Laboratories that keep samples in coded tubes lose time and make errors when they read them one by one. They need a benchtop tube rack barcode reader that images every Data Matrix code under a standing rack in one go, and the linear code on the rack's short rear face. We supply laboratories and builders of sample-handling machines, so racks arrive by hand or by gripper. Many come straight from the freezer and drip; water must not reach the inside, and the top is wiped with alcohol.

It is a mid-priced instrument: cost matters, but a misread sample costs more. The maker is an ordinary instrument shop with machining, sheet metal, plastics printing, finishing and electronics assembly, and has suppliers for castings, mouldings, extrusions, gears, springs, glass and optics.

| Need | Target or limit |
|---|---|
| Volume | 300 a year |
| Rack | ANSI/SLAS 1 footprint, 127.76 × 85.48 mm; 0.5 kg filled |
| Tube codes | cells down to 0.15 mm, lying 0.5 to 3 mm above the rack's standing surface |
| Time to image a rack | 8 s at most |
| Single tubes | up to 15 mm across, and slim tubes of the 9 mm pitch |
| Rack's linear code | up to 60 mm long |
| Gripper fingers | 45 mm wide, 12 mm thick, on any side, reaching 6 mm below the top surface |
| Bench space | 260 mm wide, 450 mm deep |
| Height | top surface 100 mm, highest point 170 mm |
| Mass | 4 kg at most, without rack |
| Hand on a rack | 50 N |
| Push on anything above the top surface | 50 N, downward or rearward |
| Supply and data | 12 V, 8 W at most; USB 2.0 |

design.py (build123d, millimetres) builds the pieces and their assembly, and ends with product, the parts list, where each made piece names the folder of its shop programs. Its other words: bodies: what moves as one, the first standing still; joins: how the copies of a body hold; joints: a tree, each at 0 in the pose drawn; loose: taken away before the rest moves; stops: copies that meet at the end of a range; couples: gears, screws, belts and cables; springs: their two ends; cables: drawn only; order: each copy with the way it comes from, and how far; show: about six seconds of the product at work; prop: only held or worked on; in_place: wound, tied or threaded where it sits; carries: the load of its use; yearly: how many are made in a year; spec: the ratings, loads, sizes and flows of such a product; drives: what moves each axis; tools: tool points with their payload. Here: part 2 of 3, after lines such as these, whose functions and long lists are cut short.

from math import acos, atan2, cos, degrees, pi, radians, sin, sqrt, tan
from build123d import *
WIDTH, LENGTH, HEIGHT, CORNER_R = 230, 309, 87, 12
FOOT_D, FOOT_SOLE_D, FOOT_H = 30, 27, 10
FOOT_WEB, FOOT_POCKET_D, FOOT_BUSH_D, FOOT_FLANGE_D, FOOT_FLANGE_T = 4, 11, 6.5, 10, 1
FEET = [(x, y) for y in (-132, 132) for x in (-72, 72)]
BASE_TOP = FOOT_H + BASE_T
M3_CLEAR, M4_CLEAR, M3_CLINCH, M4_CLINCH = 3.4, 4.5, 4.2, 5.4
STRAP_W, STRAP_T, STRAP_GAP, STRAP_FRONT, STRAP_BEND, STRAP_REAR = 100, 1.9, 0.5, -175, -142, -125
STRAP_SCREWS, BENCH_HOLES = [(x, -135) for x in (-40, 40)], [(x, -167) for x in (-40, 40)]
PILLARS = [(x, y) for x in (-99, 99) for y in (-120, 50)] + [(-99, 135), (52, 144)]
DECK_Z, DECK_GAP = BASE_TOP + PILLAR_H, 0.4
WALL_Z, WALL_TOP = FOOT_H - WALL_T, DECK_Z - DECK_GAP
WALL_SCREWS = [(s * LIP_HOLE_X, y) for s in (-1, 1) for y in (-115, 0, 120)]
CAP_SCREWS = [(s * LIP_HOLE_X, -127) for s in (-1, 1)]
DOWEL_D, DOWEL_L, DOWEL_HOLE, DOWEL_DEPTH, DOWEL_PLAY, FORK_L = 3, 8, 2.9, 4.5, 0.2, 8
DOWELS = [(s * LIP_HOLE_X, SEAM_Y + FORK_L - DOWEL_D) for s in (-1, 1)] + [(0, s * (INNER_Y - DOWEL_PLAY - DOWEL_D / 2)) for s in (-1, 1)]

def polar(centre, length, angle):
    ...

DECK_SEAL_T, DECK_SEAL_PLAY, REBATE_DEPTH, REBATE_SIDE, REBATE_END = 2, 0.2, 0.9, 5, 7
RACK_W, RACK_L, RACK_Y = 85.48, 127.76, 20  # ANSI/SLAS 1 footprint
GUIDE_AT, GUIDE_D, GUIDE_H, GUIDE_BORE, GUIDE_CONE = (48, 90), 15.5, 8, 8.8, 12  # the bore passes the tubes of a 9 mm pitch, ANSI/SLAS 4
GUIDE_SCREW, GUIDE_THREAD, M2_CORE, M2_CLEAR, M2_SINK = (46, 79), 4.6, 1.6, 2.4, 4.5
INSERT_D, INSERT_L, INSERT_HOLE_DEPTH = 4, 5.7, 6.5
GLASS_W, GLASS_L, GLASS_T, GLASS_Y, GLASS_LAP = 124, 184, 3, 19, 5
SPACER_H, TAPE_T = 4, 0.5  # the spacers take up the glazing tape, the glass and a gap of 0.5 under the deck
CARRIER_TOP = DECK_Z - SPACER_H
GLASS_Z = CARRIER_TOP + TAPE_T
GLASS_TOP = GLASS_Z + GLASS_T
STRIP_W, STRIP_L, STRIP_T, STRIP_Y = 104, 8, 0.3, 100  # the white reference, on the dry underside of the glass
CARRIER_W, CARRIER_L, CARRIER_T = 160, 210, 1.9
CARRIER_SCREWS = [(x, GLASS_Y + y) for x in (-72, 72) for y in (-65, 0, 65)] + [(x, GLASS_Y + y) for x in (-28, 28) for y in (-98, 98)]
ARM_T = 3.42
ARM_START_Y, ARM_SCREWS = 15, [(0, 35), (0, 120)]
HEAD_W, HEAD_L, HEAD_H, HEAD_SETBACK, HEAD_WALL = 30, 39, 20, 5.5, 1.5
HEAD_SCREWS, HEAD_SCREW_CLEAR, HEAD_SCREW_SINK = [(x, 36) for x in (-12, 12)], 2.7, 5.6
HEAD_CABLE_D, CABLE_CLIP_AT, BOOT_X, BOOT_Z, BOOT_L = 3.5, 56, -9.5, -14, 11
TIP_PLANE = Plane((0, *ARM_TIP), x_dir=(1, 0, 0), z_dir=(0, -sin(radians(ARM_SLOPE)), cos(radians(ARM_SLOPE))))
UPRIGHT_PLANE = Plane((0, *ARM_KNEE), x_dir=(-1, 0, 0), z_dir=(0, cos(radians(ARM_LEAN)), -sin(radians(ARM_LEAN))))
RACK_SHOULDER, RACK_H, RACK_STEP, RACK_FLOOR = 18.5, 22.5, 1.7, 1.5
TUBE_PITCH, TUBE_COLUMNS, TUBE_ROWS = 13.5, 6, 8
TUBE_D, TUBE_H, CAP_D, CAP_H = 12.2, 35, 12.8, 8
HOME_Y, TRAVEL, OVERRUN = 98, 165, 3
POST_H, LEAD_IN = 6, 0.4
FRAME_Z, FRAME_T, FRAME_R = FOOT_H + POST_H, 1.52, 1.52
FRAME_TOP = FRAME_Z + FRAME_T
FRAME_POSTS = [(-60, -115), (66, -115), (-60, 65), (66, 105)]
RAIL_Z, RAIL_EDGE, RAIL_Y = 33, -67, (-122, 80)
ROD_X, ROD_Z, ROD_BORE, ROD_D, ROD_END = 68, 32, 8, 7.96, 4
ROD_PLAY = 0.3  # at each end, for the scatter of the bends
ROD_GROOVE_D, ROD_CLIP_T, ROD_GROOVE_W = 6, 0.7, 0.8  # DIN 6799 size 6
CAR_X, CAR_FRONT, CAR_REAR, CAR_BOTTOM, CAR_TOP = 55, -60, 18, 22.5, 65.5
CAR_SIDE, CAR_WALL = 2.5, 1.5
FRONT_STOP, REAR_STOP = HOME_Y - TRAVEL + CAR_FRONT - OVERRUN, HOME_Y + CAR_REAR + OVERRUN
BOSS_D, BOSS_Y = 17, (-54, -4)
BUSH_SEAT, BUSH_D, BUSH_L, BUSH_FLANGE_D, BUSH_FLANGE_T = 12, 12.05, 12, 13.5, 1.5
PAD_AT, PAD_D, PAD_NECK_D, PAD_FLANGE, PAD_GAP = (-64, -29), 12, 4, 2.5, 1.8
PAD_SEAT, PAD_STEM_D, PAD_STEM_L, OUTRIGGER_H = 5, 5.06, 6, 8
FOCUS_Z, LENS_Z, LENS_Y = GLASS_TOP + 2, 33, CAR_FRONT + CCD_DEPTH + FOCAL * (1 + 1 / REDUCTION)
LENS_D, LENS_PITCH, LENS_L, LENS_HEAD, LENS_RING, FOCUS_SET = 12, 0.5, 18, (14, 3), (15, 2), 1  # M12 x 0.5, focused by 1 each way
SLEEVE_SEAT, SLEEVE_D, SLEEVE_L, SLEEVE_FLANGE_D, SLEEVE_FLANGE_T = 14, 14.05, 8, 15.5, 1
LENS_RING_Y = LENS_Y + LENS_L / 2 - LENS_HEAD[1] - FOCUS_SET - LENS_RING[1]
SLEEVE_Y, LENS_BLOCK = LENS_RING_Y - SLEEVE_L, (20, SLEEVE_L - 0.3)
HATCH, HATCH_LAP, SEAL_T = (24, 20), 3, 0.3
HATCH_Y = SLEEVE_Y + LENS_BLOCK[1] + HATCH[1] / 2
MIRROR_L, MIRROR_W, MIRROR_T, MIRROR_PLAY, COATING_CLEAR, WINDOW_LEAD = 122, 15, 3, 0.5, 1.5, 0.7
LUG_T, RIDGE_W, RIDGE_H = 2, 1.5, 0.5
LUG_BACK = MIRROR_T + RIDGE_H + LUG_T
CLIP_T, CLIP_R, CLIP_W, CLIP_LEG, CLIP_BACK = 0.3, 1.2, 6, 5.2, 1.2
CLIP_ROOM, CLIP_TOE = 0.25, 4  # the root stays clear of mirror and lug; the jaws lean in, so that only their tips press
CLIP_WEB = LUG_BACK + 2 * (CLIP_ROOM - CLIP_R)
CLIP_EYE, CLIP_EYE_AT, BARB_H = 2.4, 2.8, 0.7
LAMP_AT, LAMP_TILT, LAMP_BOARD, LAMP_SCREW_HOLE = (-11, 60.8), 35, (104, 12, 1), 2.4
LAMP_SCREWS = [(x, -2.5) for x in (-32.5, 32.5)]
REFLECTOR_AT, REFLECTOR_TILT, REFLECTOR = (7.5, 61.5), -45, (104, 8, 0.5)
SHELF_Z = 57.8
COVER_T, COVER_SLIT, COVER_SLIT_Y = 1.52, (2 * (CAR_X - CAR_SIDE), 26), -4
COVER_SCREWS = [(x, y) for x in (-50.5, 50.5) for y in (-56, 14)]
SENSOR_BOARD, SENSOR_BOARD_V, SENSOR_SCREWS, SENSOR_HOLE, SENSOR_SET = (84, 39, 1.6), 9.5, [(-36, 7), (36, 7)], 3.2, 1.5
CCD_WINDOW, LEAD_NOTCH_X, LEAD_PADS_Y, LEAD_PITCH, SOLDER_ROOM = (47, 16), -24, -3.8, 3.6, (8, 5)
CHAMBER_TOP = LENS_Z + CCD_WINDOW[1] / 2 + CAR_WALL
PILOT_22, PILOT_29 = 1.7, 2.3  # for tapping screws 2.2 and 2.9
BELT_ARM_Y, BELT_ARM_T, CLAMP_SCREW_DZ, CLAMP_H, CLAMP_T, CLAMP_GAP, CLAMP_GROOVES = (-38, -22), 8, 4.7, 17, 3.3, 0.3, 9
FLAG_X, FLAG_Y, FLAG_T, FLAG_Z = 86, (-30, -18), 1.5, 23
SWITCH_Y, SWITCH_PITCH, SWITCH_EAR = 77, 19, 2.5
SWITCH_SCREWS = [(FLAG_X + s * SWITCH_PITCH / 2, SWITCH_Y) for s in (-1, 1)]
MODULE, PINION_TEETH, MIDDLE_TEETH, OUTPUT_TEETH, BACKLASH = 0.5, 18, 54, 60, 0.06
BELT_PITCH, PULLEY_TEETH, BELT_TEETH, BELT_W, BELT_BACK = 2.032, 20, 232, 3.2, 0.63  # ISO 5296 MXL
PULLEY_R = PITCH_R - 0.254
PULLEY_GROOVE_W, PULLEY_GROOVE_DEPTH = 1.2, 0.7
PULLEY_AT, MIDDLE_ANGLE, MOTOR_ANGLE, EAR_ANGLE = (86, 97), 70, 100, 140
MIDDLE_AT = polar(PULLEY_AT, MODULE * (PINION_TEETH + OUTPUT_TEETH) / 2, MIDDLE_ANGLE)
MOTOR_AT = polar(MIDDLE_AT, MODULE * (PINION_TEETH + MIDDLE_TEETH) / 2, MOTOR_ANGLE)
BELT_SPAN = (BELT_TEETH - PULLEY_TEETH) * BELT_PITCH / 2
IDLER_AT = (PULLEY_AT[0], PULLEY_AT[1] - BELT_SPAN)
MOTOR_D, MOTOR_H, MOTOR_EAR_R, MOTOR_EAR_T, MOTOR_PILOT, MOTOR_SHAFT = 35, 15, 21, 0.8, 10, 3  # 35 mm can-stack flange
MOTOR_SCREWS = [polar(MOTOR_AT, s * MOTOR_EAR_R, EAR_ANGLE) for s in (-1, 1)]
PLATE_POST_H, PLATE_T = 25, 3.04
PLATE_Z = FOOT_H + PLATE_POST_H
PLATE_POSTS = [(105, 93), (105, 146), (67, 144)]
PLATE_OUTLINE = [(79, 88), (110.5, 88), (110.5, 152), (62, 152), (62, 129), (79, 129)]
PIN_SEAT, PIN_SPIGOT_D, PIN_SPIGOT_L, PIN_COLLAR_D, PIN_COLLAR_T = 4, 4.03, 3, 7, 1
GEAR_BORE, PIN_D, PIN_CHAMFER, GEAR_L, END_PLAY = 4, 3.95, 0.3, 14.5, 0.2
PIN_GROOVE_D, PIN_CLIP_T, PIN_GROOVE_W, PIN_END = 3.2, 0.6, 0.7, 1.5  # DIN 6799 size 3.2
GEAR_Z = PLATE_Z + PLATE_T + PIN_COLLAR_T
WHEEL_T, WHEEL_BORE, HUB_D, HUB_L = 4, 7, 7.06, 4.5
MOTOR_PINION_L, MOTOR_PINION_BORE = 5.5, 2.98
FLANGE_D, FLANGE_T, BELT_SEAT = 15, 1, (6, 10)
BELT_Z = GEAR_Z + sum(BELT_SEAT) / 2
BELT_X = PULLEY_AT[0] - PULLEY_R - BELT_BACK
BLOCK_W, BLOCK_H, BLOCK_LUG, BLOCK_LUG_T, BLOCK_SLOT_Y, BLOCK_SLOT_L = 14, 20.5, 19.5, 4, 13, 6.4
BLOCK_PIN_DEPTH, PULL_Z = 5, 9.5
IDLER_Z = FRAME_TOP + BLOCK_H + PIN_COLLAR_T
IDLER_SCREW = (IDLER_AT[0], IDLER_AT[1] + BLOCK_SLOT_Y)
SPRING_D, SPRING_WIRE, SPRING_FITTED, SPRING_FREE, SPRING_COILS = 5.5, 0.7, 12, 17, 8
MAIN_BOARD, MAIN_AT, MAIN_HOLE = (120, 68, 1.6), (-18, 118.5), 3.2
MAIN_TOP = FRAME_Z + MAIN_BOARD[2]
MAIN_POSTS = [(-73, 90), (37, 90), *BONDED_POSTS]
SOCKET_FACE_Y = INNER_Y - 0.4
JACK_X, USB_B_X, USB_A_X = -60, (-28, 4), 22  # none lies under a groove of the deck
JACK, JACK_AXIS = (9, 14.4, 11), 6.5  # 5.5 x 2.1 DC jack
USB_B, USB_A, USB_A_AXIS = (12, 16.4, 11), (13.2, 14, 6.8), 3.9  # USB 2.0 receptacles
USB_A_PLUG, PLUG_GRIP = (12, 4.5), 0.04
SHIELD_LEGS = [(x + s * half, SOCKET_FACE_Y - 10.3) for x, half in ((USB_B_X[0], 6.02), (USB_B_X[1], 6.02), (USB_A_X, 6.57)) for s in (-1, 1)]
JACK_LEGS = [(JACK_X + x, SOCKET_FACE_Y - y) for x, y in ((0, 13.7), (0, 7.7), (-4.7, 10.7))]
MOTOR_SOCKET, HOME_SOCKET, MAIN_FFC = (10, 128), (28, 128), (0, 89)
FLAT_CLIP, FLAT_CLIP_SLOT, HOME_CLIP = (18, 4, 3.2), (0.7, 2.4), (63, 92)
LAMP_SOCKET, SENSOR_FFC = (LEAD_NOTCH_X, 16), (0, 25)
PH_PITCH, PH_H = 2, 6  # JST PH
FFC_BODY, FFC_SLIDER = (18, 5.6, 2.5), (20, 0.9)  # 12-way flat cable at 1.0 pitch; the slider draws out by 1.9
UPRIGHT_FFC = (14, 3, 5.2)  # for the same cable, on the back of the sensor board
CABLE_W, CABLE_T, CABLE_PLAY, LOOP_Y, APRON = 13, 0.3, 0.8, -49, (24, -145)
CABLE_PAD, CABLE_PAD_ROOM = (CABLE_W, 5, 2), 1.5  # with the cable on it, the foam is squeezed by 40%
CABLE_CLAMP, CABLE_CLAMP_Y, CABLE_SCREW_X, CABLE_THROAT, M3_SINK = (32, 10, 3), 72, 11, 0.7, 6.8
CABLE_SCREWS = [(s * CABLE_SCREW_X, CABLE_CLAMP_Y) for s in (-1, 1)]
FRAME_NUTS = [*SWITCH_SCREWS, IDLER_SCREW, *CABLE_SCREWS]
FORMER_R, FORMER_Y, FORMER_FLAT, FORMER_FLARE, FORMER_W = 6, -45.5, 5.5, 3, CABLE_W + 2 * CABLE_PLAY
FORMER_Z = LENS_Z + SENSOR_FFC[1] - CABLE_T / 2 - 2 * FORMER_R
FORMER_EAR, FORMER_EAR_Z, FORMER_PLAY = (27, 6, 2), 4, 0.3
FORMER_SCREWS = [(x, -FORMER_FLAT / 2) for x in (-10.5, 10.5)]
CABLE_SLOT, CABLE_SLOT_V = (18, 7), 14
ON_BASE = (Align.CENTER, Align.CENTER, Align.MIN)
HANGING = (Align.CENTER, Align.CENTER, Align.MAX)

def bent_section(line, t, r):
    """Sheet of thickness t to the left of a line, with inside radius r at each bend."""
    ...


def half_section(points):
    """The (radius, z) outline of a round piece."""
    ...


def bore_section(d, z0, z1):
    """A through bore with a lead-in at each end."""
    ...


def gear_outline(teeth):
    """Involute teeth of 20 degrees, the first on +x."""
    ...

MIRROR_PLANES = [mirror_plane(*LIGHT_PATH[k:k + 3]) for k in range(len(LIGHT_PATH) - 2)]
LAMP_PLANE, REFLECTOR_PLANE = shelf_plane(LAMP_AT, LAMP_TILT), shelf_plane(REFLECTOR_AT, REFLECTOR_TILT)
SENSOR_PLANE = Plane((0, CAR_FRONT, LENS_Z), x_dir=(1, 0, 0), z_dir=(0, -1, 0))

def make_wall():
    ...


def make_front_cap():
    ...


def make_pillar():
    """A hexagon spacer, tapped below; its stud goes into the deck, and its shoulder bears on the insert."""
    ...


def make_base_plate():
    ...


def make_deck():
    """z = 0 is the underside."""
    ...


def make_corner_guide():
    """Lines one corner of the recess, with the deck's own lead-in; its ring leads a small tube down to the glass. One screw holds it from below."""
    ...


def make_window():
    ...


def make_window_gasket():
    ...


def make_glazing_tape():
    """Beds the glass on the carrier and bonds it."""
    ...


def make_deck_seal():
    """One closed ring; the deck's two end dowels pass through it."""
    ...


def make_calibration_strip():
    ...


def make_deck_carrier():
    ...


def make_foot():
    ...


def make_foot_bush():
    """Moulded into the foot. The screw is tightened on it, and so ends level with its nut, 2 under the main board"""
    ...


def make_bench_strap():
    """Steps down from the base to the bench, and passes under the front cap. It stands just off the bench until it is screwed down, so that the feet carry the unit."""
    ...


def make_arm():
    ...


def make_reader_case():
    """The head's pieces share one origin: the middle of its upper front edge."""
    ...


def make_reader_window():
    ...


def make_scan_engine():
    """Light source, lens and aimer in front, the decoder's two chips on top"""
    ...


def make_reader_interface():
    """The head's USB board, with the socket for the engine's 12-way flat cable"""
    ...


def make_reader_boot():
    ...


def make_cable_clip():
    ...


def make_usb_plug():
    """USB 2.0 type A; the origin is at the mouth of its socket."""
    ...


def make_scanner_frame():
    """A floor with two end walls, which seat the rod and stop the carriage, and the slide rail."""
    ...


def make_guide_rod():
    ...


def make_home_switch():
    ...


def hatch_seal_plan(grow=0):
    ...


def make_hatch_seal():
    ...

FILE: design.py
def make_carriage():
    middle, depth, inside = (CAR_FRONT + CAR_REAR) / 2, CAR_REAR - CAR_FRONT, CAR_X - CAR_SIDE
    boss_y, boss_l, arm_y, arm_l = sum(BOSS_Y) / 2, BOSS_Y[1] - BOSS_Y[0], sum(BELT_ARM_Y) / 2, BELT_ARM_Y[1] - BELT_ARM_Y[0]
    with BuildPart() as body:
        with BuildSketch(Plane.XY.offset(CAR_BOTTOM)):
            with Locations((0, middle)):
                RectangleRounded(2 * CAR_X, depth, 2)
        extrude(amount=CAR_TOP - CAR_BOTTOM)
        with Locations((0, middle, CAR_BOTTOM + CAR_WALL)):
            Box(2 * inside, depth - 2 * CAR_WALL, CAR_TOP, align=ON_BASE, mode=Mode.SUBTRACT)
        # Shelves for lamp and reflector; the view passes between them
        white_low, white_top = (polar(REFLECTOR_AT, s * (REFLECTOR[1] / 2 + 0.5), -REFLECTOR_TILT) for s in (-1, 1))
        with BuildSketch(Plane.YZ):
            Polygon((white_low[0], SHELF_Z), (white_low[0] + CAR_WALL, SHELF_Z), (white_top[0] + CAR_WALL, CAR_TOP - CAR_WALL),
                    (CAR_REAR - 1, CAR_TOP - CAR_WALL), (CAR_REAR - 1, CAR_TOP), (white_top[0], CAR_TOP), white_top, white_low, align=None)
        extrude(amount=inside, both=True)
        with Locations(LAMP_PLANE):
            Box(2 * inside, LAMP_BOARD[1], CAR_WALL, align=HANGING)
            with Locations(*LAMP_SCREWS):
                Cylinder(2.4, 5.5, align=HANGING)
                Hole(PILOT_22 / 2, 5.5)
            with Locations((LEAD_NOTCH_X, LEAD_PADS_Y)):
                Box(*SOLDER_ROOM, CAR_WALL, align=HANGING, mode=Mode.SUBTRACT)
        with Locations(*[(*p, CAR_TOP) for p in COVER_SCREWS]):
            Cylinder(3, 8, align=HANGING)
            Hole(PILOT_22 / 2, 6.5)
        # Each mirror slides in from the left on its back, through two flared windows that stay clear of its coating.
        # It lies on three ridges, two on the right lug and one on the left; behind each lug is a barb for its clip.
        window, end = (MIRROR_W + 2 * MIRROR_PLAY, COATING_CLEAR + MIRROR_T + RIDGE_H), MIRROR_L / 2
        catch, seat, outer = end - CLIP_EYE_AT - CLIP_EYE / 2 + 0.05, -MIRROR_T - RIDGE_H, (MIRROR_W - RIDGE_W) / 2
        for plane in MIRROR_PLANES:
            centred, edgewise = plane.offset(COATING_CLEAR - window[1] / 2), Plane(plane.origin, plane.x_dir, -plane.y_dir)
            with Locations(centred):
                Box(MIRROR_L, *window, mode=Mode.SUBTRACT)
            for x in (-CAR_X, inside):
                with BuildSketch(Plane(centred.origin, plane.y_dir, plane.x_dir).offset(x)):
                    Rectangle(window[0] + 2 * WINDOW_LEAD, window[1] + 2 * WINDOW_LEAD)
                extrude(amount=WINDOW_LEAD, taper=45, mode=Mode.SUBTRACT)
            with Locations(plane.offset(seat)):
                with GridLocations(end + CAR_X - 1, 0, 2, 1):
                    Box(end - CAR_X + 1, MIRROR_W, LUG_T, align=HANGING)
            for side, across in ((1, -outer), (1, outer), (-1, 0)):
                with BuildSketch(edgewise.offset(across)):
                    with Locations((side * (end + CAR_X - 1) / 2, seat)):
                        Trapezoid(end - CAR_X + 1, RIDGE_H, 30, align=(Align.CENTER, Align.MIN))
                extrude(amount=RIDGE_W / 2, both=True)
            with BuildSketch(edgewise):
                Polygon((catch, -LUG_BACK), (catch, -LUG_BACK - BARB_H), (catch + 0.8, -LUG_BACK - BARB_H), (catch + 2.1, -LUG_BACK), align=None)
                mirror(about=Plane.YZ)
            extrude(amount=CLIP_EYE / 2 - 0.3, both=True)
        # The dark chamber: shut on all sides, so that the CCD sees only the lens
        with Locations((0, CAR_FRONT + CAR_WALL, CAR_BOTTOM + CAR_WALL)):
            length, height = SLEEVE_Y - CAR_FRONT - CAR_WALL, CHAMBER_TOP - CAR_BOTTOM - CAR_WALL
            Box(CCD_WINDOW[0] + 2 * CAR_WALL, length + CAR_WALL, height, align=(Align.CENTER, Align.MIN, Align.MIN))
            Box(CCD_WINDOW[0], length, height - CAR_WALL, align=(Align.CENTER, Align.MIN, Align.MIN), mode=Mode.SUBTRACT)
        # Lens block, and the hatch in the floor through which the lens is fitted, focused and locked
        with Locations((0, SLEEVE_Y, CAR_BOTTOM)):
            Box(*LENS_BLOCK, CHAMBER_TOP - CAR_BOTTOM, align=(Align.CENTER, Align.MIN, Align.MIN))
        with BuildSketch(Plane.XY.offset(CAR_BOTTOM)):
            with Locations((0, HATCH_Y)):
                RectangleRounded(*HATCH, 2)
        extrude(amount=CAR_WALL, mode=Mode.SUBTRACT)
        with BuildSketch(Plane.XY.offset(CAR_BOTTOM)):
            with Locations((0, HATCH_Y)):
                add(hatch_seal_plan(grow=0.5))
        extrude(amount=SEAL_T, mode=Mode.SUBTRACT)
        with Locations(Plane.XZ.offset(-SLEEVE_Y)):
            with Locations((0, LENS_Z)):
                CounterSinkHole(SLEEVE_SEAT / 2, SLEEVE_SEAT / 2 + 0.3, LENS_BLOCK[1], 90)
        # CCD window, bosses and room for the sensor board's solder joints; notch for the lamp's lead
        with Locations(SENSOR_PLANE):
            Box(*CCD_WINDOW, CAR_WALL, align=HANGING, mode=Mode.SUBTRACT)
            with Locations(*SENSOR_SCREWS):
                Cylinder(3.5, 10, align=HANGING)
                Hole(PILOT_29 / 2, 9)
            with Locations(LAMP_SOCKET):
                Box(*SOLDER_ROOM, CAR_WALL, align=HANGING, mode=Mode.SUBTRACT)
        with Locations((LEAD_NOTCH_X, CAR_FRONT, CAR_TOP)):
            Box(4, 3 * CAR_WALL, 5, align=HANGING, mode=Mode.SUBTRACT)
        # Window for the flat cable and its socket; a bed for its pad on the chamber's roof, between two cheeks for the former
        bed, cheek = FORMER_Z - CABLE_PAD_ROOM, FORMER_Z + FORMER_EAR_Z
        with Locations((0, CAR_FRONT, bed)):
            Box(CABLE_SLOT[0], CAR_WALL, LENS_Z + SENSOR_FFC[1] + UPRIGHT_FFC[1] + SENSOR_SET - bed, align=(Align.CENTER, Align.MIN, Align.MIN), mode=Mode.SUBTRACT)
        with Locations((0, FORMER_Y - FORMER_FLAT / 2, CHAMBER_TOP)):
            Box(*FORMER_EAR[:2], cheek - CHAMBER_TOP, align=ON_BASE)
        with Locations((0, FORMER_Y - FORMER_FLAT / 2, bed)):
            Box(FORMER_W + 2 * FORMER_PLAY, FORMER_EAR[1], cheek - bed, align=ON_BASE, mode=Mode.SUBTRACT)
        with Locations(*[(x, FORMER_Y + y, cheek) for x, y in FORMER_SCREWS]):
            Hole(PILOT_22 / 2, 6)
        # Bush boss, belt arm and home flag
        with BuildSketch(Plane.XZ.offset(-boss_y)):
            with Locations((ROD_X, ROD_Z)):
                Circle(BOSS_D / 2)
                Rectangle(ROD_X - CAR_X + 1, 8, align=(Align.MAX, Align.CENTER))
        extrude(amount=boss_l / 2, both=True)
        with Locations((BELT_X - BELT_ARM_T / 2, arm_y, ROD_Z + 1)):
            Box(BELT_ARM_T, arm_l, BELT_Z + CLAMP_H / 2 - ROD_Z - 1, align=ON_BASE)
        with BuildSketch(Plane.XZ.offset(-sum(FLAG_Y) / 2)):
            with Locations((FLAG_X + FLAG_T / 2, ROD_Z + 4)):
                Rectangle(FLAG_X - ROD_X, 3, align=Align.MAX)
                Rectangle(FLAG_T, ROD_Z + 4 - FLAG_Z, align=Align.MAX)
        extrude(amount=(FLAG_Y[1] - FLAG_Y[0]) / 2, both=True)
        with Locations(Plane.YZ.offset(BELT_X)):
            with Locations(*[(arm_y, BELT_Z + s * CLAMP_SCREW_DZ) for s in (-1, 1)]):
                Hole(PILOT_29 / 2, BELT_ARM_T)
        with Locations(Plane.XZ.offset(-BOSS_Y[0])):
            with Locations((ROD_X, ROD_Z)):
                Hole(BUSH_SEAT / 2, boss_l)
        # Outrigger for the slide pad
        with BuildSketch(Plane.XY.offset(RAIL_Z + PAD_FLANGE)):
            with Locations(PAD_AT):
                Circle(PAD_D / 2)
                Rectangle(-PAD_AT[0] - CAR_X + 1, PAD_D, align=(Align.MIN, Align.CENTER))
                Circle(PAD_SEAT / 2, mode=Mode.SUBTRACT)
        extrude(amount=OUTRIGGER_H)
    return body.part


def make_carriage_cover():
    with BuildPart() as cover:
        with BuildSketch():
            with Locations((0, (CAR_FRONT + CAR_REAR) / 2)):
                RectangleRounded(2 * CAR_X, CAR_REAR - CAR_FRONT, 2)
            with Locations((0, COVER_SLIT_Y)):
                RectangleRounded(*COVER_SLIT, 2, mode=Mode.SUBTRACT)
            with Locations(*COVER_SCREWS):
                Circle(1.25, mode=Mode.SUBTRACT)
        extrude(amount=COVER_T)
    return cover.part


def make_bush():
    with BuildPart() as bush:
        Cylinder(BUSH_D / 2, BUSH_L, align=ON_BASE)
        chamfer(bush.edges().group_by(Axis.Z)[-1], LEAD_IN)
        Cylinder(BUSH_FLANGE_D / 2, BUSH_FLANGE_T, align=HANGING)
        revolve(bore_section(ROD_BORE, -BUSH_FLANGE_T, BUSH_L), Axis.Z, mode=Mode.SUBTRACT)
    return bush.part


def make_slide_pad():
    """z = 0 is the face that slides on the rail; the lower flange keeps the carriage from lifting."""
    with BuildPart() as pad:
        r, neck, stem, low, top = PAD_D / 2, PAD_NECK_D / 2, PAD_STEM_D / 2, -PAD_GAP - PAD_FLANGE, PAD_FLANGE + PAD_STEM_L
        revolve(half_section([(0, low), (r, low), (r, -PAD_GAP), (neck, -PAD_GAP), (neck, 0), (r, 0), (r, PAD_FLANGE), (stem, PAD_FLANGE), (stem, top), (0, top)]), Axis.Z)
        chamfer(pad.edges().group_by(Axis.Z)[-1], LEAD_IN)
    return pad.part


def make_mirror():
    with BuildPart() as glass:
        Box(MIRROR_L, MIRROR_W, MIRROR_T, align=HANGING)
    return glass.part


def make_mirror_clip():
    """Pinches a mirror's end to its lug; either eye snaps over the barb. x = 0 is the mirror's end, z = 0 its face."""
    setback = (CLIP_R + CLIP_T) * tan(radians(45 + CLIP_TOE / 2))
    low, high = ((CLIP_BACK, -LUG_BACK / 2 + s * (CLIP_WEB / 2 + setback)) for s in (-1, 1))
    jaw = setback + CLIP_LEG
    with BuildPart() as clip:
        with BuildSketch(Plane.XZ):
            add(bent_section([polar(low, jaw, 180 - CLIP_TOE), low, high, polar(high, jaw, 180 + CLIP_TOE)], CLIP_T, CLIP_R))
        extrude(amount=CLIP_W / 2, both=True)
        with Locations((-CLIP_EYE_AT, 0, 0)):
            Box(CLIP_EYE, CLIP_EYE, 3 * LUG_BACK, mode=Mode.SUBTRACT)
    return clip.part


def make_lens():
    """A threaded barrel with a knurled head, which faces the last mirror."""
    with BuildPart() as lens:
        r, head, end = LENS_D / 2, LENS_HEAD[0] / 2, LENS_L / 2
        revolve(half_section([(0, 2.5 - end), (4.2, 3 - end), (5.2, -end), (r - LEAD_IN, -end), (r, LEAD_IN - end), (r, end - LENS_HEAD[1]),
                              (head, end - LENS_HEAD[1]), (head, end), (5.5, end), (4.2, end - 3), (0, end - 2.5)]), Axis.Z)
    return lens.part


def make_lens_sleeve():
    """Pressed into the lens block up to its flange. The lens turns in its thread, and the lock ring bears on its end."""
    with BuildPart() as sleeve:
        Cylinder(SLEEVE_D / 2, SLEEVE_L, align=ON_BASE)
        chamfer(sleeve.edges().group_by(Axis.Z)[-1], 0.3)
        Cylinder(SLEEVE_FLANGE_D / 2, SLEEVE_FLANGE_T, align=HANGING)
        Hole(LENS_D / 2)
    return sleeve.part


def make_reflector():
    with BuildPart() as strip:
        with BuildSketch():
            RectangleRounded(*REFLECTOR[:2], 1)
        extrude(amount=REFLECTOR[2])
    return strip.part


def make_belt_clamp():
    """Its ribs stand between the belt's teeth. Its face, z = 0, stays off the belt arm, so that the screws squeeze the belt."""
    length = BELT_ARM_Y[1] - BELT_ARM_Y[0]
    with BuildPart() as clamp:
        with BuildSketch():
            RectangleRounded(length, CLAMP_H, 2)
            with GridLocations(0, 2 * CLAMP_SCREW_DZ, 1, 2):
                Circle(1.6, mode=Mode.SUBTRACT)
        extrude(amount=CLAMP_T)
        Box(length, BELT_W + 0.6, BELT_BACK - CLAMP_GAP, align=ON_BASE, mode=Mode.SUBTRACT)
        with GridLocations(BELT_PITCH, 0, CLAMP_GROOVES, 1):
            Box(PULLEY_GROOVE_W, BELT_W + 0.6, BELT_BACK - CLAMP_GAP + PULLEY_GROOVE_DEPTH, align=ON_BASE, mode=Mode.SUBTRACT)
    return clamp.part


def make_cable_former():
    """Its flat underside, z = 0, presses the flat cable onto a pad. The cable comes in under its flared front, and turns up round its nose."""
    front, top = -FORMER_FLAT - FORMER_FLARE, 2 * FORMER_R
    with BuildPart() as former:
        with BuildSketch(Plane.YZ) as section:
            Polygon((front, 0), (0, 0), (0, top), (-FORMER_FLARE, top), (front, top - FORMER_FLAT), align=None)
            fillet(section.vertices().sort_by_distance((front, 0, 0))[0], FORMER_FLARE)
            with Locations((0, FORMER_R)):
                Circle(FORMER_R)
        extrude(amount=FORMER_W / 2, both=True)
        with BuildSketch(Plane.XY.offset(FORMER_EAR_Z)):
            with Locations((0, -FORMER_FLAT / 2)):
                RectangleRounded(*FORMER_EAR[:2], 1)
            with Locations(*FORMER_SCREWS):
                Circle(1.25, mode=Mode.SUBTRACT)
        extrude(amount=FORMER_EAR[2])
    return former.part


def make_cable_clamp():
    """Its pad presses the flat cable onto the frame's floor; both mouths are flared. Its screws are sunk, since the carriage passes over it."""
    length, width, height = CABLE_CLAMP
    pocket = CABLE_PAD[1] / 2 + 0.3
    with BuildPart() as clamp:
        with BuildSketch():
            RectangleRounded(length, width, 2)
        extrude(amount=height)
        with BuildSketch(Plane.YZ):
            Polygon((0, 0), (width / 2, 0), (width / 2, CABLE_PAD_ROOM), (pocket + 1, CABLE_THROAT), (pocket, CABLE_THROAT), (pocket, CABLE_PAD_ROOM), (0, CABLE_PAD_ROOM), align=None)
            mirror(about=Plane.YZ)
        extrude(amount=CABLE_W / 2 + CABLE_PLAY, both=True, mode=Mode.SUBTRACT)
        with Locations(*[(s * CABLE_SCREW_X, 0, height) for s in (-1, 1)]):
            CounterSinkHole(M3_CLEAR / 2, M3_SINK / 2, counter_sink_angle=90)
    return clamp.part


def make_cable_pad():
    with BuildPart() as pad:
        with BuildSketch():
            RectangleRounded(*CABLE_PAD[:2], 0.5)
        extrude(amount=CABLE_PAD[2])
    return pad.part


# ---------------------------------------------------------------- drive
def motor_plate_plan():
    with BuildSketch() as plan:
        Polygon(*PLATE_OUTLINE, align=None)
        fillet(plan.vertices().sort_by_distance((WIDTH, LENGTH, 0))[0], 8)
        fillet([v for v in plan.vertices() if (round(v.X, 1), round(v.Y, 1)) in PLATE_OUTLINE], 3)
        with Locations(*PLATE_POSTS):
            Circle(M3_CLEAR / 2, mode=Mode.SUBTRACT)
    return plan.sketch


def make_motor_plate():
    with BuildPart() as plate:
        extrude(motor_plate_plan(), amount=PLATE_T)
        for places, d in (([MOTOR_AT], MOTOR_PILOT), ([PULLEY_AT, MIDDLE_AT], PIN_SEAT), (MOTOR_SCREWS, 3)):
            with Locations(*places):
                Hole(d / 2)
    return plate.part


def make_motor_stator():
    """z = 0 is the flange's face."""
    with BuildPart() as stator:
        with BuildSketch():
            SlotCenterToCenter(2 * MOTOR_EAR_R, 7)
            Circle(MOTOR_D / 2)
            with GridLocations(2 * MOTOR_EAR_R, 0, 2, 1):
                Circle(1.6, mode=Mode.SUBTRACT)
        extrude(amount=-MOTOR_EAR_T)
        Cylinder(MOTOR_D / 2, MOTOR_H, align=HANGING)
        Cylinder(MOTOR_PILOT / 2 - 0.025, 1.5, align=ON_BASE)
        with Locations((0, 0, -MOTOR_H)):
            Cylinder(4, 1.2, align=HANGING)
        with Locations((0, 0, -MOTOR_H / 2)):
            Cylinder(9.3, MOTOR_H - 3, mode=Mode.SUBTRACT)
        Hole(MOTOR_SHAFT / 2 + 0.02)
    return stator.part


def make_motor_rotor():
    with BuildPart() as rotor:
        with Locations((0, 0, -MOTOR_H / 2)):
            Cylinder(9, MOTOR_H - 3.2)
        with Locations((0, 0, -MOTOR_H - 1)):
            Cylinder(MOTOR_SHAFT / 2, MOTOR_H + 1 + GEAR_Z - PLATE_Z + MOTOR_PINION_L, align=ON_BASE)
        chamfer(rotor.edges().group_by(Axis.Z)[-1], 0.3)
    return rotor.part


def make_motor_pinion():
    with BuildPart() as pinion:
        extrude(gear_outline(PINION_TEETH), amount=MOTOR_PINION_L)
        revolve(bore_section(MOTOR_PINION_BORE, 0, MOTOR_PINION_L), Axis.Z, mode=Mode.SUBTRACT)
    return pinion.part


def make_middle_pinion():
    with BuildPart() as pinion:
        Cylinder(HUB_D / 2, HUB_L, align=ON_BASE)
        chamfer(pinion.edges().group_by(Axis.Z)[0], LEAD_IN)
        with BuildSketch(Plane.XY.offset(HUB_L)):
            add(gear_outline(PINION_TEETH))
        extrude(amount=GEAR_L - HUB_L)
        revolve(bore_section(GEAR_BORE, 0, GEAR_L), Axis.Z, mode=Mode.SUBTRACT)
    return pinion.part


def make_wheel(teeth):
    with BuildPart() as wheel:
        extrude(gear_outline(teeth), amount=WHEEL_T)
        revolve(bore_section(WHEEL_BORE, 0, WHEEL_T), Axis.Z, mode=Mode.SUBTRACT)
    return wheel.part


def make_middle_wheel():
    return make_wheel(MIDDLE_TEETH)


def make_output_wheel():
    return make_wheel(OUTPUT_TEETH)


def make_pulley():
    """Drives the belt at the rear and idles at the front. Its upper flange, the output wheel or a ring, is pressed on its knurled hub."""
    low, high = BELT_SEAT
    with BuildPart() as pulley:
        Cylinder(HUB_D / 2, GEAR_L, align=ON_BASE)
        chamfer(pulley.edges().filter_by(GeomType.CIRCLE), LEAD_IN)
        with Locations((0, 0, low)):
            Cylinder(FLANGE_D / 2, FLANGE_T, align=HANGING)
        with BuildSketch(Plane.XY.offset(low)):
            Circle(PULLEY_R)
            with PolarLocations(PULLEY_R - PULLEY_GROOVE_DEPTH, PULLEY_TEETH):
                SlotOverall(3, PULLEY_GROOVE_W, align=(Align.MIN, Align.CENTER), mode=Mode.SUBTRACT)
        extrude(amount=high - low)
        revolve(bore_section(GEAR_BORE, 0, GEAR_L), Axis.Z, mode=Mode.SUBTRACT)
    return pulley.part


def make_idler_flange():
    with BuildPart() as flange:
        Cylinder(FLANGE_D / 2, WHEEL_T, align=ON_BASE)
        revolve(bore_section(WHEEL_BORE, 0, WHEEL_T), Axis.Z, mode=Mode.SUBTRACT)
    return flange.part


def make_gear_pin():
    """z = 0 is the face of the collar on which the gear runs."""
    groove = GEAR_L + END_PLAY
    with BuildPart() as pin:
        Cylinder(PIN_D / 2, groove + PIN_GROOVE_W + PIN_END, align=ON_BASE)
        Cylinder(PIN_SPIGOT_D / 2, PIN_COLLAR_T + PIN_SPIGOT_L, align=HANGING)
        rims = pin.edges().filter_by(GeomType.CIRCLE).sort_by(Axis.Z)
        chamfer([rims[0], rims[-1]], PIN_CHAMFER)
        Cylinder(PIN_COLLAR_D / 2, PIN_COLLAR_T, align=HANGING)
        with BuildSketch(Plane.XY.offset(groove)):
            Circle(PIN_D)
            Circle(PIN_GROOVE_D / 2, mode=Mode.SUBTRACT)
        extrude(amount=PIN_GROOVE_W, mode=Mode.SUBTRACT)
    return pin.part


def idler_block_plan():
    with BuildSketch() as plan:
        with Locations((0, -BLOCK_W / 2)):
            RectangleRounded(BLOCK_W, BLOCK_W / 2 + BLOCK_LUG, 1.5, align=(Align.CENTER, Align.MIN))
    return plan.sketch


def make_idler_block():
    """The spring draws it forward by the pull screw; the screw in its slot then locks it."""
    with BuildPart() as block:
        extrude(idler_block_plan(), amount=BLOCK_H)
        with Locations((0, BLOCK_W / 2, BLOCK_LUG_T)):
            Box(BLOCK_W, BLOCK_LUG, BLOCK_H, align=(Align.CENTER, Align.MIN, Align.MIN), mode=Mode.SUBTRACT)
        with BuildSketch():
            with Locations((0, BLOCK_SLOT_Y)):
                SlotOverall(BLOCK_SLOT_L, M3_CLEAR, rotation=90)
        extrude(amount=BLOCK_LUG_T, mode=Mode.SUBTRACT)
        with Locations((0, 0, BLOCK_H)):
            CounterSinkHole(PIN_SEAT / 2, PIN_SEAT / 2 + LEAD_IN, BLOCK_PIN_DEPTH, 90)
        with Locations(Plane.XZ.offset(BLOCK_W / 2)):
            with Locations((0, PULL_Z)):
                Hole(1.5, BLOCK_W)
    return block.part


def make_belt():
    """The belt's back, without its teeth"""
    with BuildPart() as belt:
        with BuildSketch():
            SlotCenterToCenter(BELT_SPAN, 2 * (PULLEY_R + BELT_BACK), rotation=90)
            SlotCenterToCenter(BELT_SPAN, 2 * PULLEY_R, rotation=90, mode=Mode.SUBTRACT)
        extrude(amount=BELT_W / 2, both=True)
    return belt.part


def make_belt_spring():
    """The room that its coils take; it presses with 13 N"""
    return make_ring(SPRING_D, SPRING_D - 2 * SPRING_WIRE, SPRING_FITTED)


# ---------------------------------------------------------------- boards and their sockets
def make_board(size, middle, *holes, slide=0, window=None):
    """holes: (places, diameter) for each size; with slide they are slots, so much longer each way. window: (size, place)."""
    with BuildPart() as board:
        with BuildSketch():
            with Locations(middle):
                RectangleRounded(*size[:2], 1)
            if window:
                with Locations(window[1]):
                    RectangleRounded(*window[0], 1, mode=Mode.SUBTRACT)
            for places, d in holes:
                with Locations(*places):
                    if slide:
                        SlotCenterToCenter(2 * slide, d, rotation=90, mode=Mode.SUBTRACT)
                    else:
                        Circle(d / 2, mode=Mode.SUBTRACT)
        extrude(amount=size[2])
    return board.part


def make_main_board():
    return make_board(MAIN_BOARD, MAIN_AT, (MAIN_POSTS, MAIN_HOLE), (SHIELD_LEGS, 2.3), (JACK_LEGS, 1.6))


def make_sensor_board():
    """Its slots set the CCD's view on the lit line, by nearly 6 mm each way at the glass. That makes up for 0.2 mm between the ridges of every mirror."""
    return make_board(SENSOR_BOARD, (0, SENSOR_BOARD_V), (SENSOR_SCREWS, SENSOR_HOLE), slide=SENSOR_SET, window=(CABLE_SLOT, (0, CABLE_SLOT_V)))


def make_lamp_board():
    return make_board(LAMP_BOARD, (0, 0), (LAMP_SCREWS, LAMP_SCREW_HOLE))


def make_ccd():
    """DIP-22 package with a glass lid, under the board."""
    with BuildPart() as ccd:
        with Locations((0, 0, -0.5)):
            Box(44, 9.4, 3, align=HANGING)
        with Locations((0, 0, -3.5)):
            Box(38, 8, 0.8, align=HANGING)
        with GridLocations(2.54, 9.8, 11, 2):
            Box(0.6, 0.6, 2.5, align=HANGING)
    return ccd.part


def make_dc_jack():
    """Rear sockets have their origin on the board, under the mouth."""
    with BuildPart() as jack:
        Box(*JACK, align=(Align.CENTER, Align.MAX, Align.MIN))
        with BuildSketch(Plane.XZ):
            with Locations((0, JACK_AXIS)):
                Circle(3.2)
                Circle(1, mode=Mode.SUBTRACT)
        extrude(amount=10, mode=Mode.SUBTRACT)
    return jack.part


def make_usb_b_socket():
    with BuildPart() as socket:
        Box(*USB_B, align=(Align.CENTER, Align.MAX, Align.MIN))
        with BuildSketch(Plane.XZ) as mouth:
            with Locations((0, USB_B[2] / 2)):
                Rectangle(8.45, 7.78)
                chamfer(mouth.vertices().group_by(Axis.Y)[-1], 1.4)
                Rectangle(5.6, 3.2, mode=Mode.SUBTRACT)
        extrude(amount=8.9, mode=Mode.SUBTRACT)
    return socket.part


def make_usb_a_socket():
    with BuildPart() as socket:
        Box(*USB_A, align=(Align.CENTER, Align.MAX, Align.MIN))
        with BuildSketch(Plane.XZ):
            with Locations((0, USB_A_AXIS)):
                Rectangle(12.3, 4.8)
        extrude(amount=8.5, mode=Mode.SUBTRACT)
        # The shell's springs grip the plug
        with BuildSketch(Plane.XZ.offset(2)):
            with Locations((0, USB_A_AXIS)):
                Rectangle(12.5, 5)
                Rectangle(USB_A_PLUG[0] - PLUG_GRIP, USB_A_PLUG[1] - PLUG_GRIP, mode=Mode.SUBTRACT)
        extrude(amount=4)
    return socket.part


def make_ffc_socket():
    with BuildPart() as socket:
        Box(*FFC_BODY, align=ON_BASE)
        with Locations((0, (FFC_SLIDER[1] - FFC_BODY[1]) / 2)):
            Box(*FFC_SLIDER, FFC_BODY[2], align=ON_BASE)
        with Locations((0, -FFC_BODY[1] / 2, FFC_BODY[2] / 2)):
            Box(13.2, 7, 0.5, mode=Mode.SUBTRACT)
    return socket.part


def make_upright_ffc_socket():
    """Under the board; the cable is pushed straight in."""
    with BuildPart() as socket:
        Box(*UPRIGHT_FFC, align=HANGING)
        with Locations((0, 0, -UPRIGHT_FFC[2])):
            Box(13.2, 0.5, 3.5, align=ON_BASE, mode=Mode.SUBTRACT)
    return socket.part


def make_flat_clip():
    """A lead slides in under its sprung arm from the side."""
    low, high = FLAT_CLIP_SLOT
    with BuildPart() as clip:
        Box(*FLAT_CLIP, align=ON_BASE)
        with Locations((1.5, 0, low)):
            Box(*FLAT_CLIP[:2], high - low, align=ON_BASE, mode=Mode.SUBTRACT)
        with Locations((FLAT_CLIP[0] / 2 - 0.75, 0, high)):
            Box(1.5, FLAT_CLIP[1], high - low - 0.3, align=HANGING)
    return clip.part


def make_ph_socket(ways):
    with BuildPart() as socket:
        Box(PH_PITCH * ways + 1.9, 4.5, PH_H, align=ON_BASE)
        with Locations((0, 0, 1.5)):
            Box(PH_PITCH * ways + 0.9, 3.5, PH_H, align=ON_BASE, mode=Mode.SUBTRACT)
        with Locations((0, -2, 2)):
            Box(1.6, 1, PH_H, align=ON_BASE, mode=Mode.SUBTRACT)
    return socket.part


def make_ph_plug(ways):
    """A rib keys it in its socket, with which it shares its origin."""
    with BuildPart() as plug:
        with Locations((0, 0, 1.5)):
            Box(PH_PITCH * ways + 0.9 + PLUG_GRIP, 3.5 + PLUG_GRIP, PH_H - 1.5, align=ON_BASE)
        with Locations((0, 0, PH_H)):
            Box(PH_PITCH * ways + 1.8, 4.5, 2, align=ON_BASE)
        with Locations((0, -1.9, 2.5)):
            Box(1.4, 0.7, PH_H - 2.5, align=ON_BASE)
    return plug.part


# ---------------------------------------------------------------- rack and tubes
def make_rack():
    with BuildPart() as rack:
        with BuildSketch():
            RectangleRounded(RACK_W, RACK_L, 1.5)
        extrude(amount=RACK_SHOULDER)
        with BuildSketch():
            RectangleRounded(RACK_W - 2 * RACK_STEP + 1, RACK_L - 2 * RACK_STEP, 1)
        extrude(amount=RACK_H)
        with BuildSketch(Plane.XY.offset(RACK_FLOOR)):
            with GridLocations(TUBE_PITCH, TUBE_PITCH, TUBE_COLUMNS, TUBE_ROWS):
                Rectangle(TUBE_D + 0.3, TUBE_D + 0.3)
            with Locations((-16, -59), (16, -59)):
                Rectangle(2.5, 2.5)
        extrude(amount=RACK_H, mode=Mode.SUBTRACT)
        with GridLocations(TUBE_PITCH, TUBE_PITCH, TUBE_COLUMNS, TUBE_ROWS):
            Hole(5, RACK_FLOOR)
    return rack.part


def make_tube():
    with BuildPart() as tube:
        r = TUBE_D / 2
        revolve(half_section([(0, -0.7), (4.8, -0.7), (4.8, 0), (r, 0), (r, TUBE_H), (r - 0.9, TUBE_H), (r - 0.9, 3), (0, 1)]), Axis.Z)
    return tube.part


def make_tube_cap():
    """A screw cap with eight notches, and a star socket for the decapper."""
    with BuildPart() as cap:
        Cylinder(CAP_D / 2, CAP_H, align=ON_BASE)
        Cylinder(TUBE_D / 2 - 0.9, 3, align=HANGING)
        with BuildSketch(Plane.XY.offset(CAP_H)):
            Polygon(*[polar((0, 0), 4.6 if k % 2 == 0 else 5.6, 22.5 * k) for k in range(16)], align=None)
        extrude(amount=-6, mode=Mode.SUBTRACT)
        with BuildSketch(Plane.XY.offset(CAP_H)):
            with PolarLocations(CAP_D / 2, 8):
                Rectangle(1.6, 0.9)
        extrude(amount=-2.5, mode=Mode.SUBTRACT)
    return cap.part


# ---------------------------------------------------------------- standard parts
def make_ring(outer, bore, length):
    with BuildPart() as ring:
        Cylinder(outer / 2, length, align=ON_BASE)
        Hole(bore / 2)
    return ring.part


def make_screw(d, length, head, key):
    """head: its (radius, z) outline from the shank to the top; key: its hexagon socket."""
    top = head[-1][1]
    with BuildPart() as screw:
        revolve(half_section([(0, -length), (0.38 * d, -length), (d / 2, 0.12 * d - length), *head, (0, top)]), Axis.Z)
        with BuildSketch(Plane.XY.offset(top)):
            RegularPolygon(key / 2, 6, major_radius=False)
        extrude(amount=-0.36 * d, mode=Mode.SUBTRACT)
    return screw.part


def make_button_screw(d, length):
    return make_screw(d, length, [(d / 2, 0), (0.95 * d, 0), (0.95 * d, 0.08 * d), (0.8 * d, 0.3 * d), (0.42 * d, 0.55 * d)], {3: 2, 4: 2.5}[d])


def make_tapping_screw(d, length):
    r, top = 0.95 * d, 0.83 * d
    with BuildPart() as screw:
        revolve(half_section([(0, -length), (0.1 * d, -length), (d / 2, 0.8 * d - length), (d / 2, 0), (r, 0), (r, 0.48 * d), (0.63 * d, top), (0, top)]), Axis.Z)
        with BuildSketch(Plane.XY.offset(top)):
            Rectangle(d, 0.2 * d)
            Rectangle(0.2 * d, d)
        extrude(amount=-0.45 * d, mode=Mode.SUBTRACT)
    return screw.part


def make_dowel():
    with BuildPart() as dowel:
        Cylinder(DOWEL_D / 2, DOWEL_L, align=ON_BASE)
        chamfer(dowel.edges().filter_by(GeomType.CIRCLE), 0.3)
    return dowel.part


def make_clinch_nut(d, shank, body, height):
    with BuildPart() as nut:
        Cylinder(body / 2, height, align=ON_BASE)
        Cylinder(shank / 2, 0.9, align=HANGING)
        Hole(d / 2)
    return nut.part


def make_insert():
    with BuildPart() as insert:
        Cylinder(INSERT_D / 2, INSERT_L, align=HANGING)
        Hole(1.5)
    return insert.part


def make_e_clip(groove, outer, t):
    with BuildPart() as clip:
        with BuildSketch():
            Circle(outer / 2)
            Circle(groove / 2, mode=Mode.SUBTRACT)
            Polygon((0, 0), polar((0, 0), outer, -25), polar((0, 0), outer, 25), align=None, mode=Mode.SUBTRACT)
            Rectangle(outer, 0.85 * groove, align=(Align.MIN, Align.CENTER), mode=Mode.SUBTRACT)
        extrude(amount=t)
    return clip.part


# ---------------------------------------------------------------- places
DOWN, TO_FRONT, TO_REAR = Rot(180, 0, 0), Rot(90, 0, 0), Rot(-90, 0, 0)
CAR = Pos(0, HOME_Y, 0)
HEAD = TIP_PLANE.location * Pos(0, HEAD_SETBACK, -ARM_T)
SENSOR, LAMP = CAR * SENSOR_PLANE.location, CAR * LAMP_PLANE.location
SENSOR_TOP = SENSOR * Pos(0, 0, SENSOR_BOARD[2])
CLAMP = CAR * Plane((BELT_X + CLAMP_GAP, sum(BELT_ARM_Y) / 2, BELT_Z), x_dir=(0, 1, 0), z_dir=(1, 0, 0)).location
FORMER = CAR * Pos(0, FORMER_Y, FORMER_Z)
MOTOR = Pos(*MOTOR_AT, PLATE_Z) * Rot(0, 0, EAR_ANGLE)
PULL = Pos(IDLER_AT[0], FRONT_STOP - FRAME_T, FRAME_TOP + PULL_Z) * TO_FRONT
USB_PLUG = Pos(USB_A_X, SOCKET_FACE_Y, MAIN_TOP + USB_A_AXIS)
PINS = [(*PULLEY_AT, GEAR_Z), (*MIDDLE_AT, GEAR_Z), (*IDLER_AT, IDLER_Z)]
TUBES = [((i - (TUBE_COLUMNS - 1) / 2) * TUBE_PITCH, RACK_Y + (j - (TUBE_ROWS - 1) / 2) * TUBE_PITCH) for j in range(TUBE_ROWS) for i in range(TUBE_COLUMNS)]
TUBE_Z = GLASS_TOP + RACK_FLOOR

if __name__ == "__main__":
    pillar, insert, bush, mirror_glass, clip = make_pillar(), make_insert(), make_bush(), make_mirror(), make_mirror_clip()
    pulley, cable_pad, foot_bush, dowel = make_pulley(), make_cable_pad(), make_foot_bush(), make_dowel()
    foot, pin, tube, cap, usb_b = make_foot(), make_gear_pin(), make_tube(), make_tube_cap(), make_usb_b_socket()
    m3x4, m3x6, m3x8, m3x10, m4x8 = (make_button_screw(*size) for size in ((3, 4), (3, 6), (3, 8), (3, 10), (4, 8)))
    small_tapper, long_tapper = make_tapping_screw(2.2, 6.5), make_tapping_screw(2.9, 9.5)
    head_screw, guide_screw = make_screw(2.5, 8, [(1.25, -1.55), (2.8, 0)], 1.5), make_screw(2, 6, [(1, -1.25), (2.25, 0)], 1.3)
    cable_screw = make_screw(3, 6, [(1.5, -1.86), (3.36, 0)], 2)
    pull_screw = make_screw(3, 25, [(1.5, 0), (2.75, 0), (2.75, 2.7), (2.5, 3)], 2.5)
    nut3, nut4, washer = make_clinch_nut(3, M3_CLINCH, 6.3, 1.5), make_clinch_nut(4, M4_CLINCH, 7.9, 2), make_ring(7, 3.2, 0.5)
    short_post, tall_post = make_ring(M3_CLINCH, 3, POST_H), make_ring(M3_CLINCH, 3, PLATE_POST_H)
    spacer = make_ring(6, 3.2, SPACER_H)
    rod_clip, pin_clip = make_e_clip(ROD_GROOVE_D, 12, ROD_CLIP_T), make_e_clip(PIN_GROOVE_D, 7, PIN_CLIP_T)
    assembly = Compound(children=[
        Pos(0, 0, FOOT_H) * make_base_plate(),  # Base plate-1

        *[Pos(*p, BASE_TOP) * nut4 for p in FEET + ARM_SCREWS + STRAP_SCREWS],  # Clinch nut M4
        *[Pos(*p, FOOT_H) * short_post for p in FRAME_POSTS + MAIN_POSTS],  # Short standoff
        *[Pos(*p, FOOT_H) * tall_post for p in PLATE_POSTS],  # Tall standoff
        *[Pos(*p, 0) * foot for p in FEET],  # Foot
        *[Pos(*p, FOOT_H - FOOT_WEB) * foot_bush for p in FEET],  # Foot bush
        *[Pos(*p, FOOT_H - FOOT_WEB) * DOWN * m4x8 for p in FEET],  # Foot screw
        Pos(0, 0, 0) * make_wall(),  # Wall-1
        Pos(0, 0, 0) * make_front_cap(),  # Front cap-1
        *[Pos(*p, BASE_TOP) * nut3 for p in WALL_SCREWS + CAP_SCREWS],  # Clinch nut M3
        *[Pos(*p, WALL_Z) * DOWN * m3x6 for p in WALL_SCREWS + CAP_SCREWS],  # Wall screw
        *[Pos(*p, BASE_TOP) * pillar for p in PILLARS],  # Pillar
        *[Pos(*p, FOOT_H) * DOWN * m3x8 for p in PILLARS],  # Pillar screw
        Pos(0, 0, DECK_Z) * make_deck(),  # Deck-1
        *[Pos(*p, DECK_Z) * DOWN * insert for p in PILLARS + CARRIER_SCREWS],  # Insert
        *[Pos(*p, DECK_Z + DOWEL_DEPTH - DOWEL_L) * dowel for p in DOWELS],  # Dowel
        Pos(0, 0, DECK_Z + REBATE_DEPTH) * make_deck_seal(),  # Deck seal-1
        Pos(0, 0, HEIGHT - GUIDE_H) * make_corner_guide(),  # Corner guide-1
        Pos(*GUIDE_SCREW, DECK_Z) * DOWN * guide_screw,  # Guide screw-1
        Pos(0, 0, GLASS_TOP) * make_window_gasket(),  # Window gasket-1
        Pos(0, STRIP_Y, GLASS_Z - STRIP_T) * make_calibration_strip(),  # Calibration strip-1
        Pos(0, GLASS_Y, GLASS_Z) * make_window(),  # Window-1
        Pos(0, GLASS_Y, CARRIER_TOP) * make_glazing_tape(),  # Glazing tape-1
        Pos(0, 0, CARRIER_TOP - CARRIER_T) * make_deck_carrier(),  # Deck carrier-1
        *[Pos(*p, CARRIER_TOP) * spacer for p in CARRIER_SCREWS],  # Spacer
        *[Pos(*p, CARRIER_TOP - CARRIER_T) * DOWN * m3x10 for p in CARRIER_SCREWS],  # Carrier screw
        Pos(0, 0, 0) * make_arm(),  # Arm-1
        *[Pos(*p, FOOT_H - ARM_T) * DOWN * m4x8 for p in ARM_SCREWS],  # Arm screw
        Pos(0, 0, 0) * make_bench_strap(),  # Bench strap-1
        *[Pos(*p, FOOT_H - STRAP_T) * DOWN * m4x8 for p in STRAP_SCREWS],  # Strap screw
        HEAD * make_reader_case(),  # Reader case-1
        HEAD * make_reader_window(),  # Reader window-1
        HEAD * make_scan_engine(),  # Scan engine-1
        HEAD * make_reader_interface(),  # Reader interface-1
        HEAD * Pos(BOOT_X, HEAD_L, BOOT_Z) * TO_REAR * make_reader_boot(),  # Reader boot-1
        *[TIP_PLANE.location * Pos(*p) * head_screw for p in HEAD_SCREWS],  # Head screw
        UPRIGHT_PLANE.location * Pos(0, CABLE_CLIP_AT) * make_cable_clip(),  # Cable clip-1
        USB_PLUG * make_usb_plug(),  # USB plug-1
        Pos(0, 0, 0) * make_scanner_frame(),  # Scanner frame-1
        *[Pos(*p, FRAME_Z) * DOWN * nut3 for p in FRAME_NUTS],  # Clinch nut M3
        *[Pos(*p, FRAME_TOP) * m3x6 for p in FRAME_POSTS],  # Frame screw
        Pos(ROD_X, FRONT_STOP - FRAME_T - ROD_PLAY - ROD_END, ROD_Z) * TO_REAR * make_guide_rod(),  # Guide rod-1
        Pos(ROD_X, FRONT_STOP - FRAME_T - ROD_PLAY - 0.05, ROD_Z) * TO_FRONT * Rot(0, 0, -90) * rod_clip,  # Rod clip-1
        Pos(ROD_X, REAR_STOP + FRAME_T + ROD_PLAY + 0.05, ROD_Z) * TO_REAR * Rot(0, 0, 90) * rod_clip,  # Rod clip-2
        Pos(FLAG_X, SWITCH_Y, FRAME_TOP) * make_home_switch(),  # Home switch-1
        *[Pos(*p, FRAME_TOP + SWITCH_EAR) * m3x6 for p in SWITCH_SCREWS],  # Switch screw
        CAR * make_carriage(),  # Carriage-1
        CAR * Pos(ROD_X, BOSS_Y[0], ROD_Z) * TO_REAR * bush,  # Bush-1
        CAR * Pos(ROD_X, BOSS_Y[1], ROD_Z) * TO_FRONT * bush,  # Bush-2
        CAR * Pos(*PAD_AT, RAIL_Z) * make_slide_pad(),  # Slide pad-1
        *[CAR * plane.location * mirror_glass for plane in MIRROR_PLANES],  # Mirror
        *[CAR * plane.location * Rot(0, 0, a) * Pos(MIRROR_L / 2, 0, 0) * clip for a in (0, 180) for plane in MIRROR_PLANES],  # Mirror clip
        CAR * Pos(0, LENS_Y, LENS_Z) * TO_REAR * make_lens(),  # Lens-1
        CAR * Pos(0, SLEEVE_Y, LENS_Z) * TO_REAR * make_lens_sleeve(),  # Lens sleeve-1
        CAR * Pos(0, LENS_RING_Y, LENS_Z) * TO_REAR * make_ring(LENS_RING[0], LENS_D, LENS_RING[1]),  # Lock ring-1
        CAR * Pos(0, HATCH_Y, CAR_BOTTOM) * make_hatch_seal(),  # Hatch seal-1
        SENSOR * make_sensor_board(),  # Sensor board-1
        SENSOR * make_ccd(),  # CCD-1
        SENSOR * Pos(*SENSOR_FFC) * make_upright_ffc_socket(),  # Sensor socket-1
        SENSOR_TOP * Pos(*LAMP_SOCKET) * make_ph_socket(2),  # Lamp socket-1
        SENSOR_TOP * Pos(*LAMP_SOCKET) * make_ph_plug(2),  # Lamp plug-1
        *[SENSOR_TOP * Pos(*p) * long_tapper for p in SENSOR_SCREWS],  # Sensor screw
        LAMP * make_lamp_board(),  # Lamp board-1
        *[LAMP * Pos(*p, LAMP_BOARD[2]) * small_tapper for p in LAMP_SCREWS],  # Lamp screw
        CAR * REFLECTOR_PLANE.location * make_reflector(),  # Reflector-1
        CAR * Pos(0, 0, CAR_TOP) * make_carriage_cover(),  # Carriage cover-1
        *[CAR * Pos(*p, CAR_TOP + COVER_T) * small_tapper for p in COVER_SCREWS],  # Cover screw
        CLAMP * make_belt_clamp(),  # Belt clamp-1
        *[CLAMP * Pos(0, s * CLAMP_SCREW_DZ, CLAMP_T) * long_tapper for s in (-1, 1)],  # Clamp screw
        Pos(0, 0, PLATE_Z) * make_motor_plate(),  # Motor plate-1
        *[Pos(*p, PLATE_Z + PLATE_T) * m3x8 for p in PLATE_POSTS],  # Plate screw
        MOTOR * make_motor_stator(),  # Motor stator-1
        MOTOR * make_motor_rotor(),  # Motor rotor-1
        *[Pos(*p, PLATE_Z - MOTOR_EAR_T) * DOWN * m3x4 for p in MOTOR_SCREWS],  # Motor screw
        *[Pos(*p) * pin for p in PINS],  # Gear pin
        *[Pos(x, y, z + GEAR_L + END_PLAY + 0.05) * Rot(0, 0, 180) * pin_clip for x, y, z in PINS],  # Pin clip
        Pos(*MOTOR_AT, GEAR_Z) * Rot(0, 0, MOTOR_ANGLE + 180) * make_motor_pinion(),  # Motor pinion-1
        Pos(*MIDDLE_AT, GEAR_Z + HUB_L - WHEEL_T) * Rot(0, 0, MOTOR_ANGLE + 180 / MIDDLE_TEETH) * make_middle_wheel(),  # Middle wheel-1
        Pos(*MIDDLE_AT, GEAR_Z) * Rot(0, 0, MIDDLE_ANGLE + 180) * make_middle_pinion(),  # Middle pinion-1
        Pos(*PULLEY_AT, GEAR_Z + BELT_SEAT[1]) * Rot(0, 0, MIDDLE_ANGLE + 180 / OUTPUT_TEETH) * make_output_wheel(),  # Output wheel-1
        Pos(*PULLEY_AT, GEAR_Z) * pulley,  # Pulley-1
        Pos(*IDLER_AT, IDLER_Z) * pulley,  # Pulley-2
        Pos(*IDLER_AT, IDLER_Z + BELT_SEAT[1]) * make_idler_flange(),  # Idler flange-1
        Pos(*IDLER_AT, FRAME_TOP) * make_idler_block(),  # Idler block-1
        Pos(*IDLER_SCREW, FRAME_TOP + BLOCK_LUG_T) * washer,  # Washer-1
        Pos(*IDLER_SCREW, FRAME_TOP + BLOCK_LUG_T + 0.5) * m3x8,  # Idler screw-1
        PULL * make_belt_spring(),  # Belt spring-1
        PULL * Pos(0, 0, SPRING_FITTED) * washer,  # Washer-2
        PULL * Pos(0, 0, SPRING_FITTED + 0.5) * pull_screw,  # Pull screw-1
        Pos(PULLEY_AT[0], PULLEY_AT[1] - BELT_SPAN / 2, BELT_Z) * make_belt(),  # Belt-1
        Pos(0, 0, FRAME_Z) * make_main_board(),  # Main board-1
        *[Pos(*p, MAIN_TOP) * m3x6 for p in MAIN_POSTS],  # Board screw
        Pos(JACK_X, SOCKET_FACE_Y, MAIN_TOP) * make_dc_jack(),  # DC jack-1
        *[Pos(x, SOCKET_FACE_Y, MAIN_TOP) * usb_b for x in USB_B_X],  # USB B socket
        Pos(USB_A_X, SOCKET_FACE_Y, MAIN_TOP) * make_usb_a_socket(),  # USB A socket-1
        Pos(*MAIN_FFC, MAIN_TOP) * make_ffc_socket(),  # Flat cable socket-1
        Pos(*MOTOR_SOCKET, MAIN_TOP) * make_ph_socket(4),  # Motor socket-1
        Pos(*MOTOR_SOCKET, MAIN_TOP) * make_ph_plug(4),  # Motor plug-1
        Pos(*HOME_SOCKET, MAIN_TOP) * make_ph_socket(3),  # Home socket-1
        Pos(*HOME_SOCKET, MAIN_TOP) * make_ph_plug(3),  # Home plug-1
        FORMER * make_cable_former(),  # Cable former-1
        FORMER * Pos(0, -FORMER_FLAT / 2, -CABLE_PAD_ROOM) * cable_pad,  # Cable pad-1
        *[FORMER * Pos(*p, FORMER_EAR_Z + FORMER_EAR[2]) * small_tapper for p in FORMER_SCREWS],  # Former screw
        Pos(0, CABLE_CLAMP_Y, FRAME_TOP) * make_cable_clamp(),  # Cable clamp-1
        Pos(0, CABLE_CLAMP_Y, FRAME_TOP + CABLE_PAD_ROOM) * DOWN * cable_pad,  # Cable pad-2
        *[Pos(*p, FRAME_TOP + CABLE_CLAMP[2]) * cable_screw for p in CABLE_SCREWS],  # Cable screw
        Pos(*HOME_CLIP, FRAME_TOP) * Rot(0, 0, -90) * make_flat_clip(),  # Flat clip-1
        Pos(0, RACK_Y, GLASS_TOP) * make_rack(),  # Rack-1
        *[Pos(*p, TUBE_Z) * tube for p in TUBES],  # Tube
        *[Pos(*p, TUBE_Z + TUBE_H) * Rot(0, 0, 17 * k) * cap for k, p in enumerate(TUBES)],  # Tube cap
    ])


# ---------------------------------------------------------------- product
X, Y, Z = [1, 0, 0], [0, 1, 0], [0, 0, 1]
NX, NY, NZ = [-1, 0, 0], [0, -1, 0], [0, 0, -1]
WHITE, GREY, BLACK = "#ebebe6 paint", "#474b4d", "#161616"
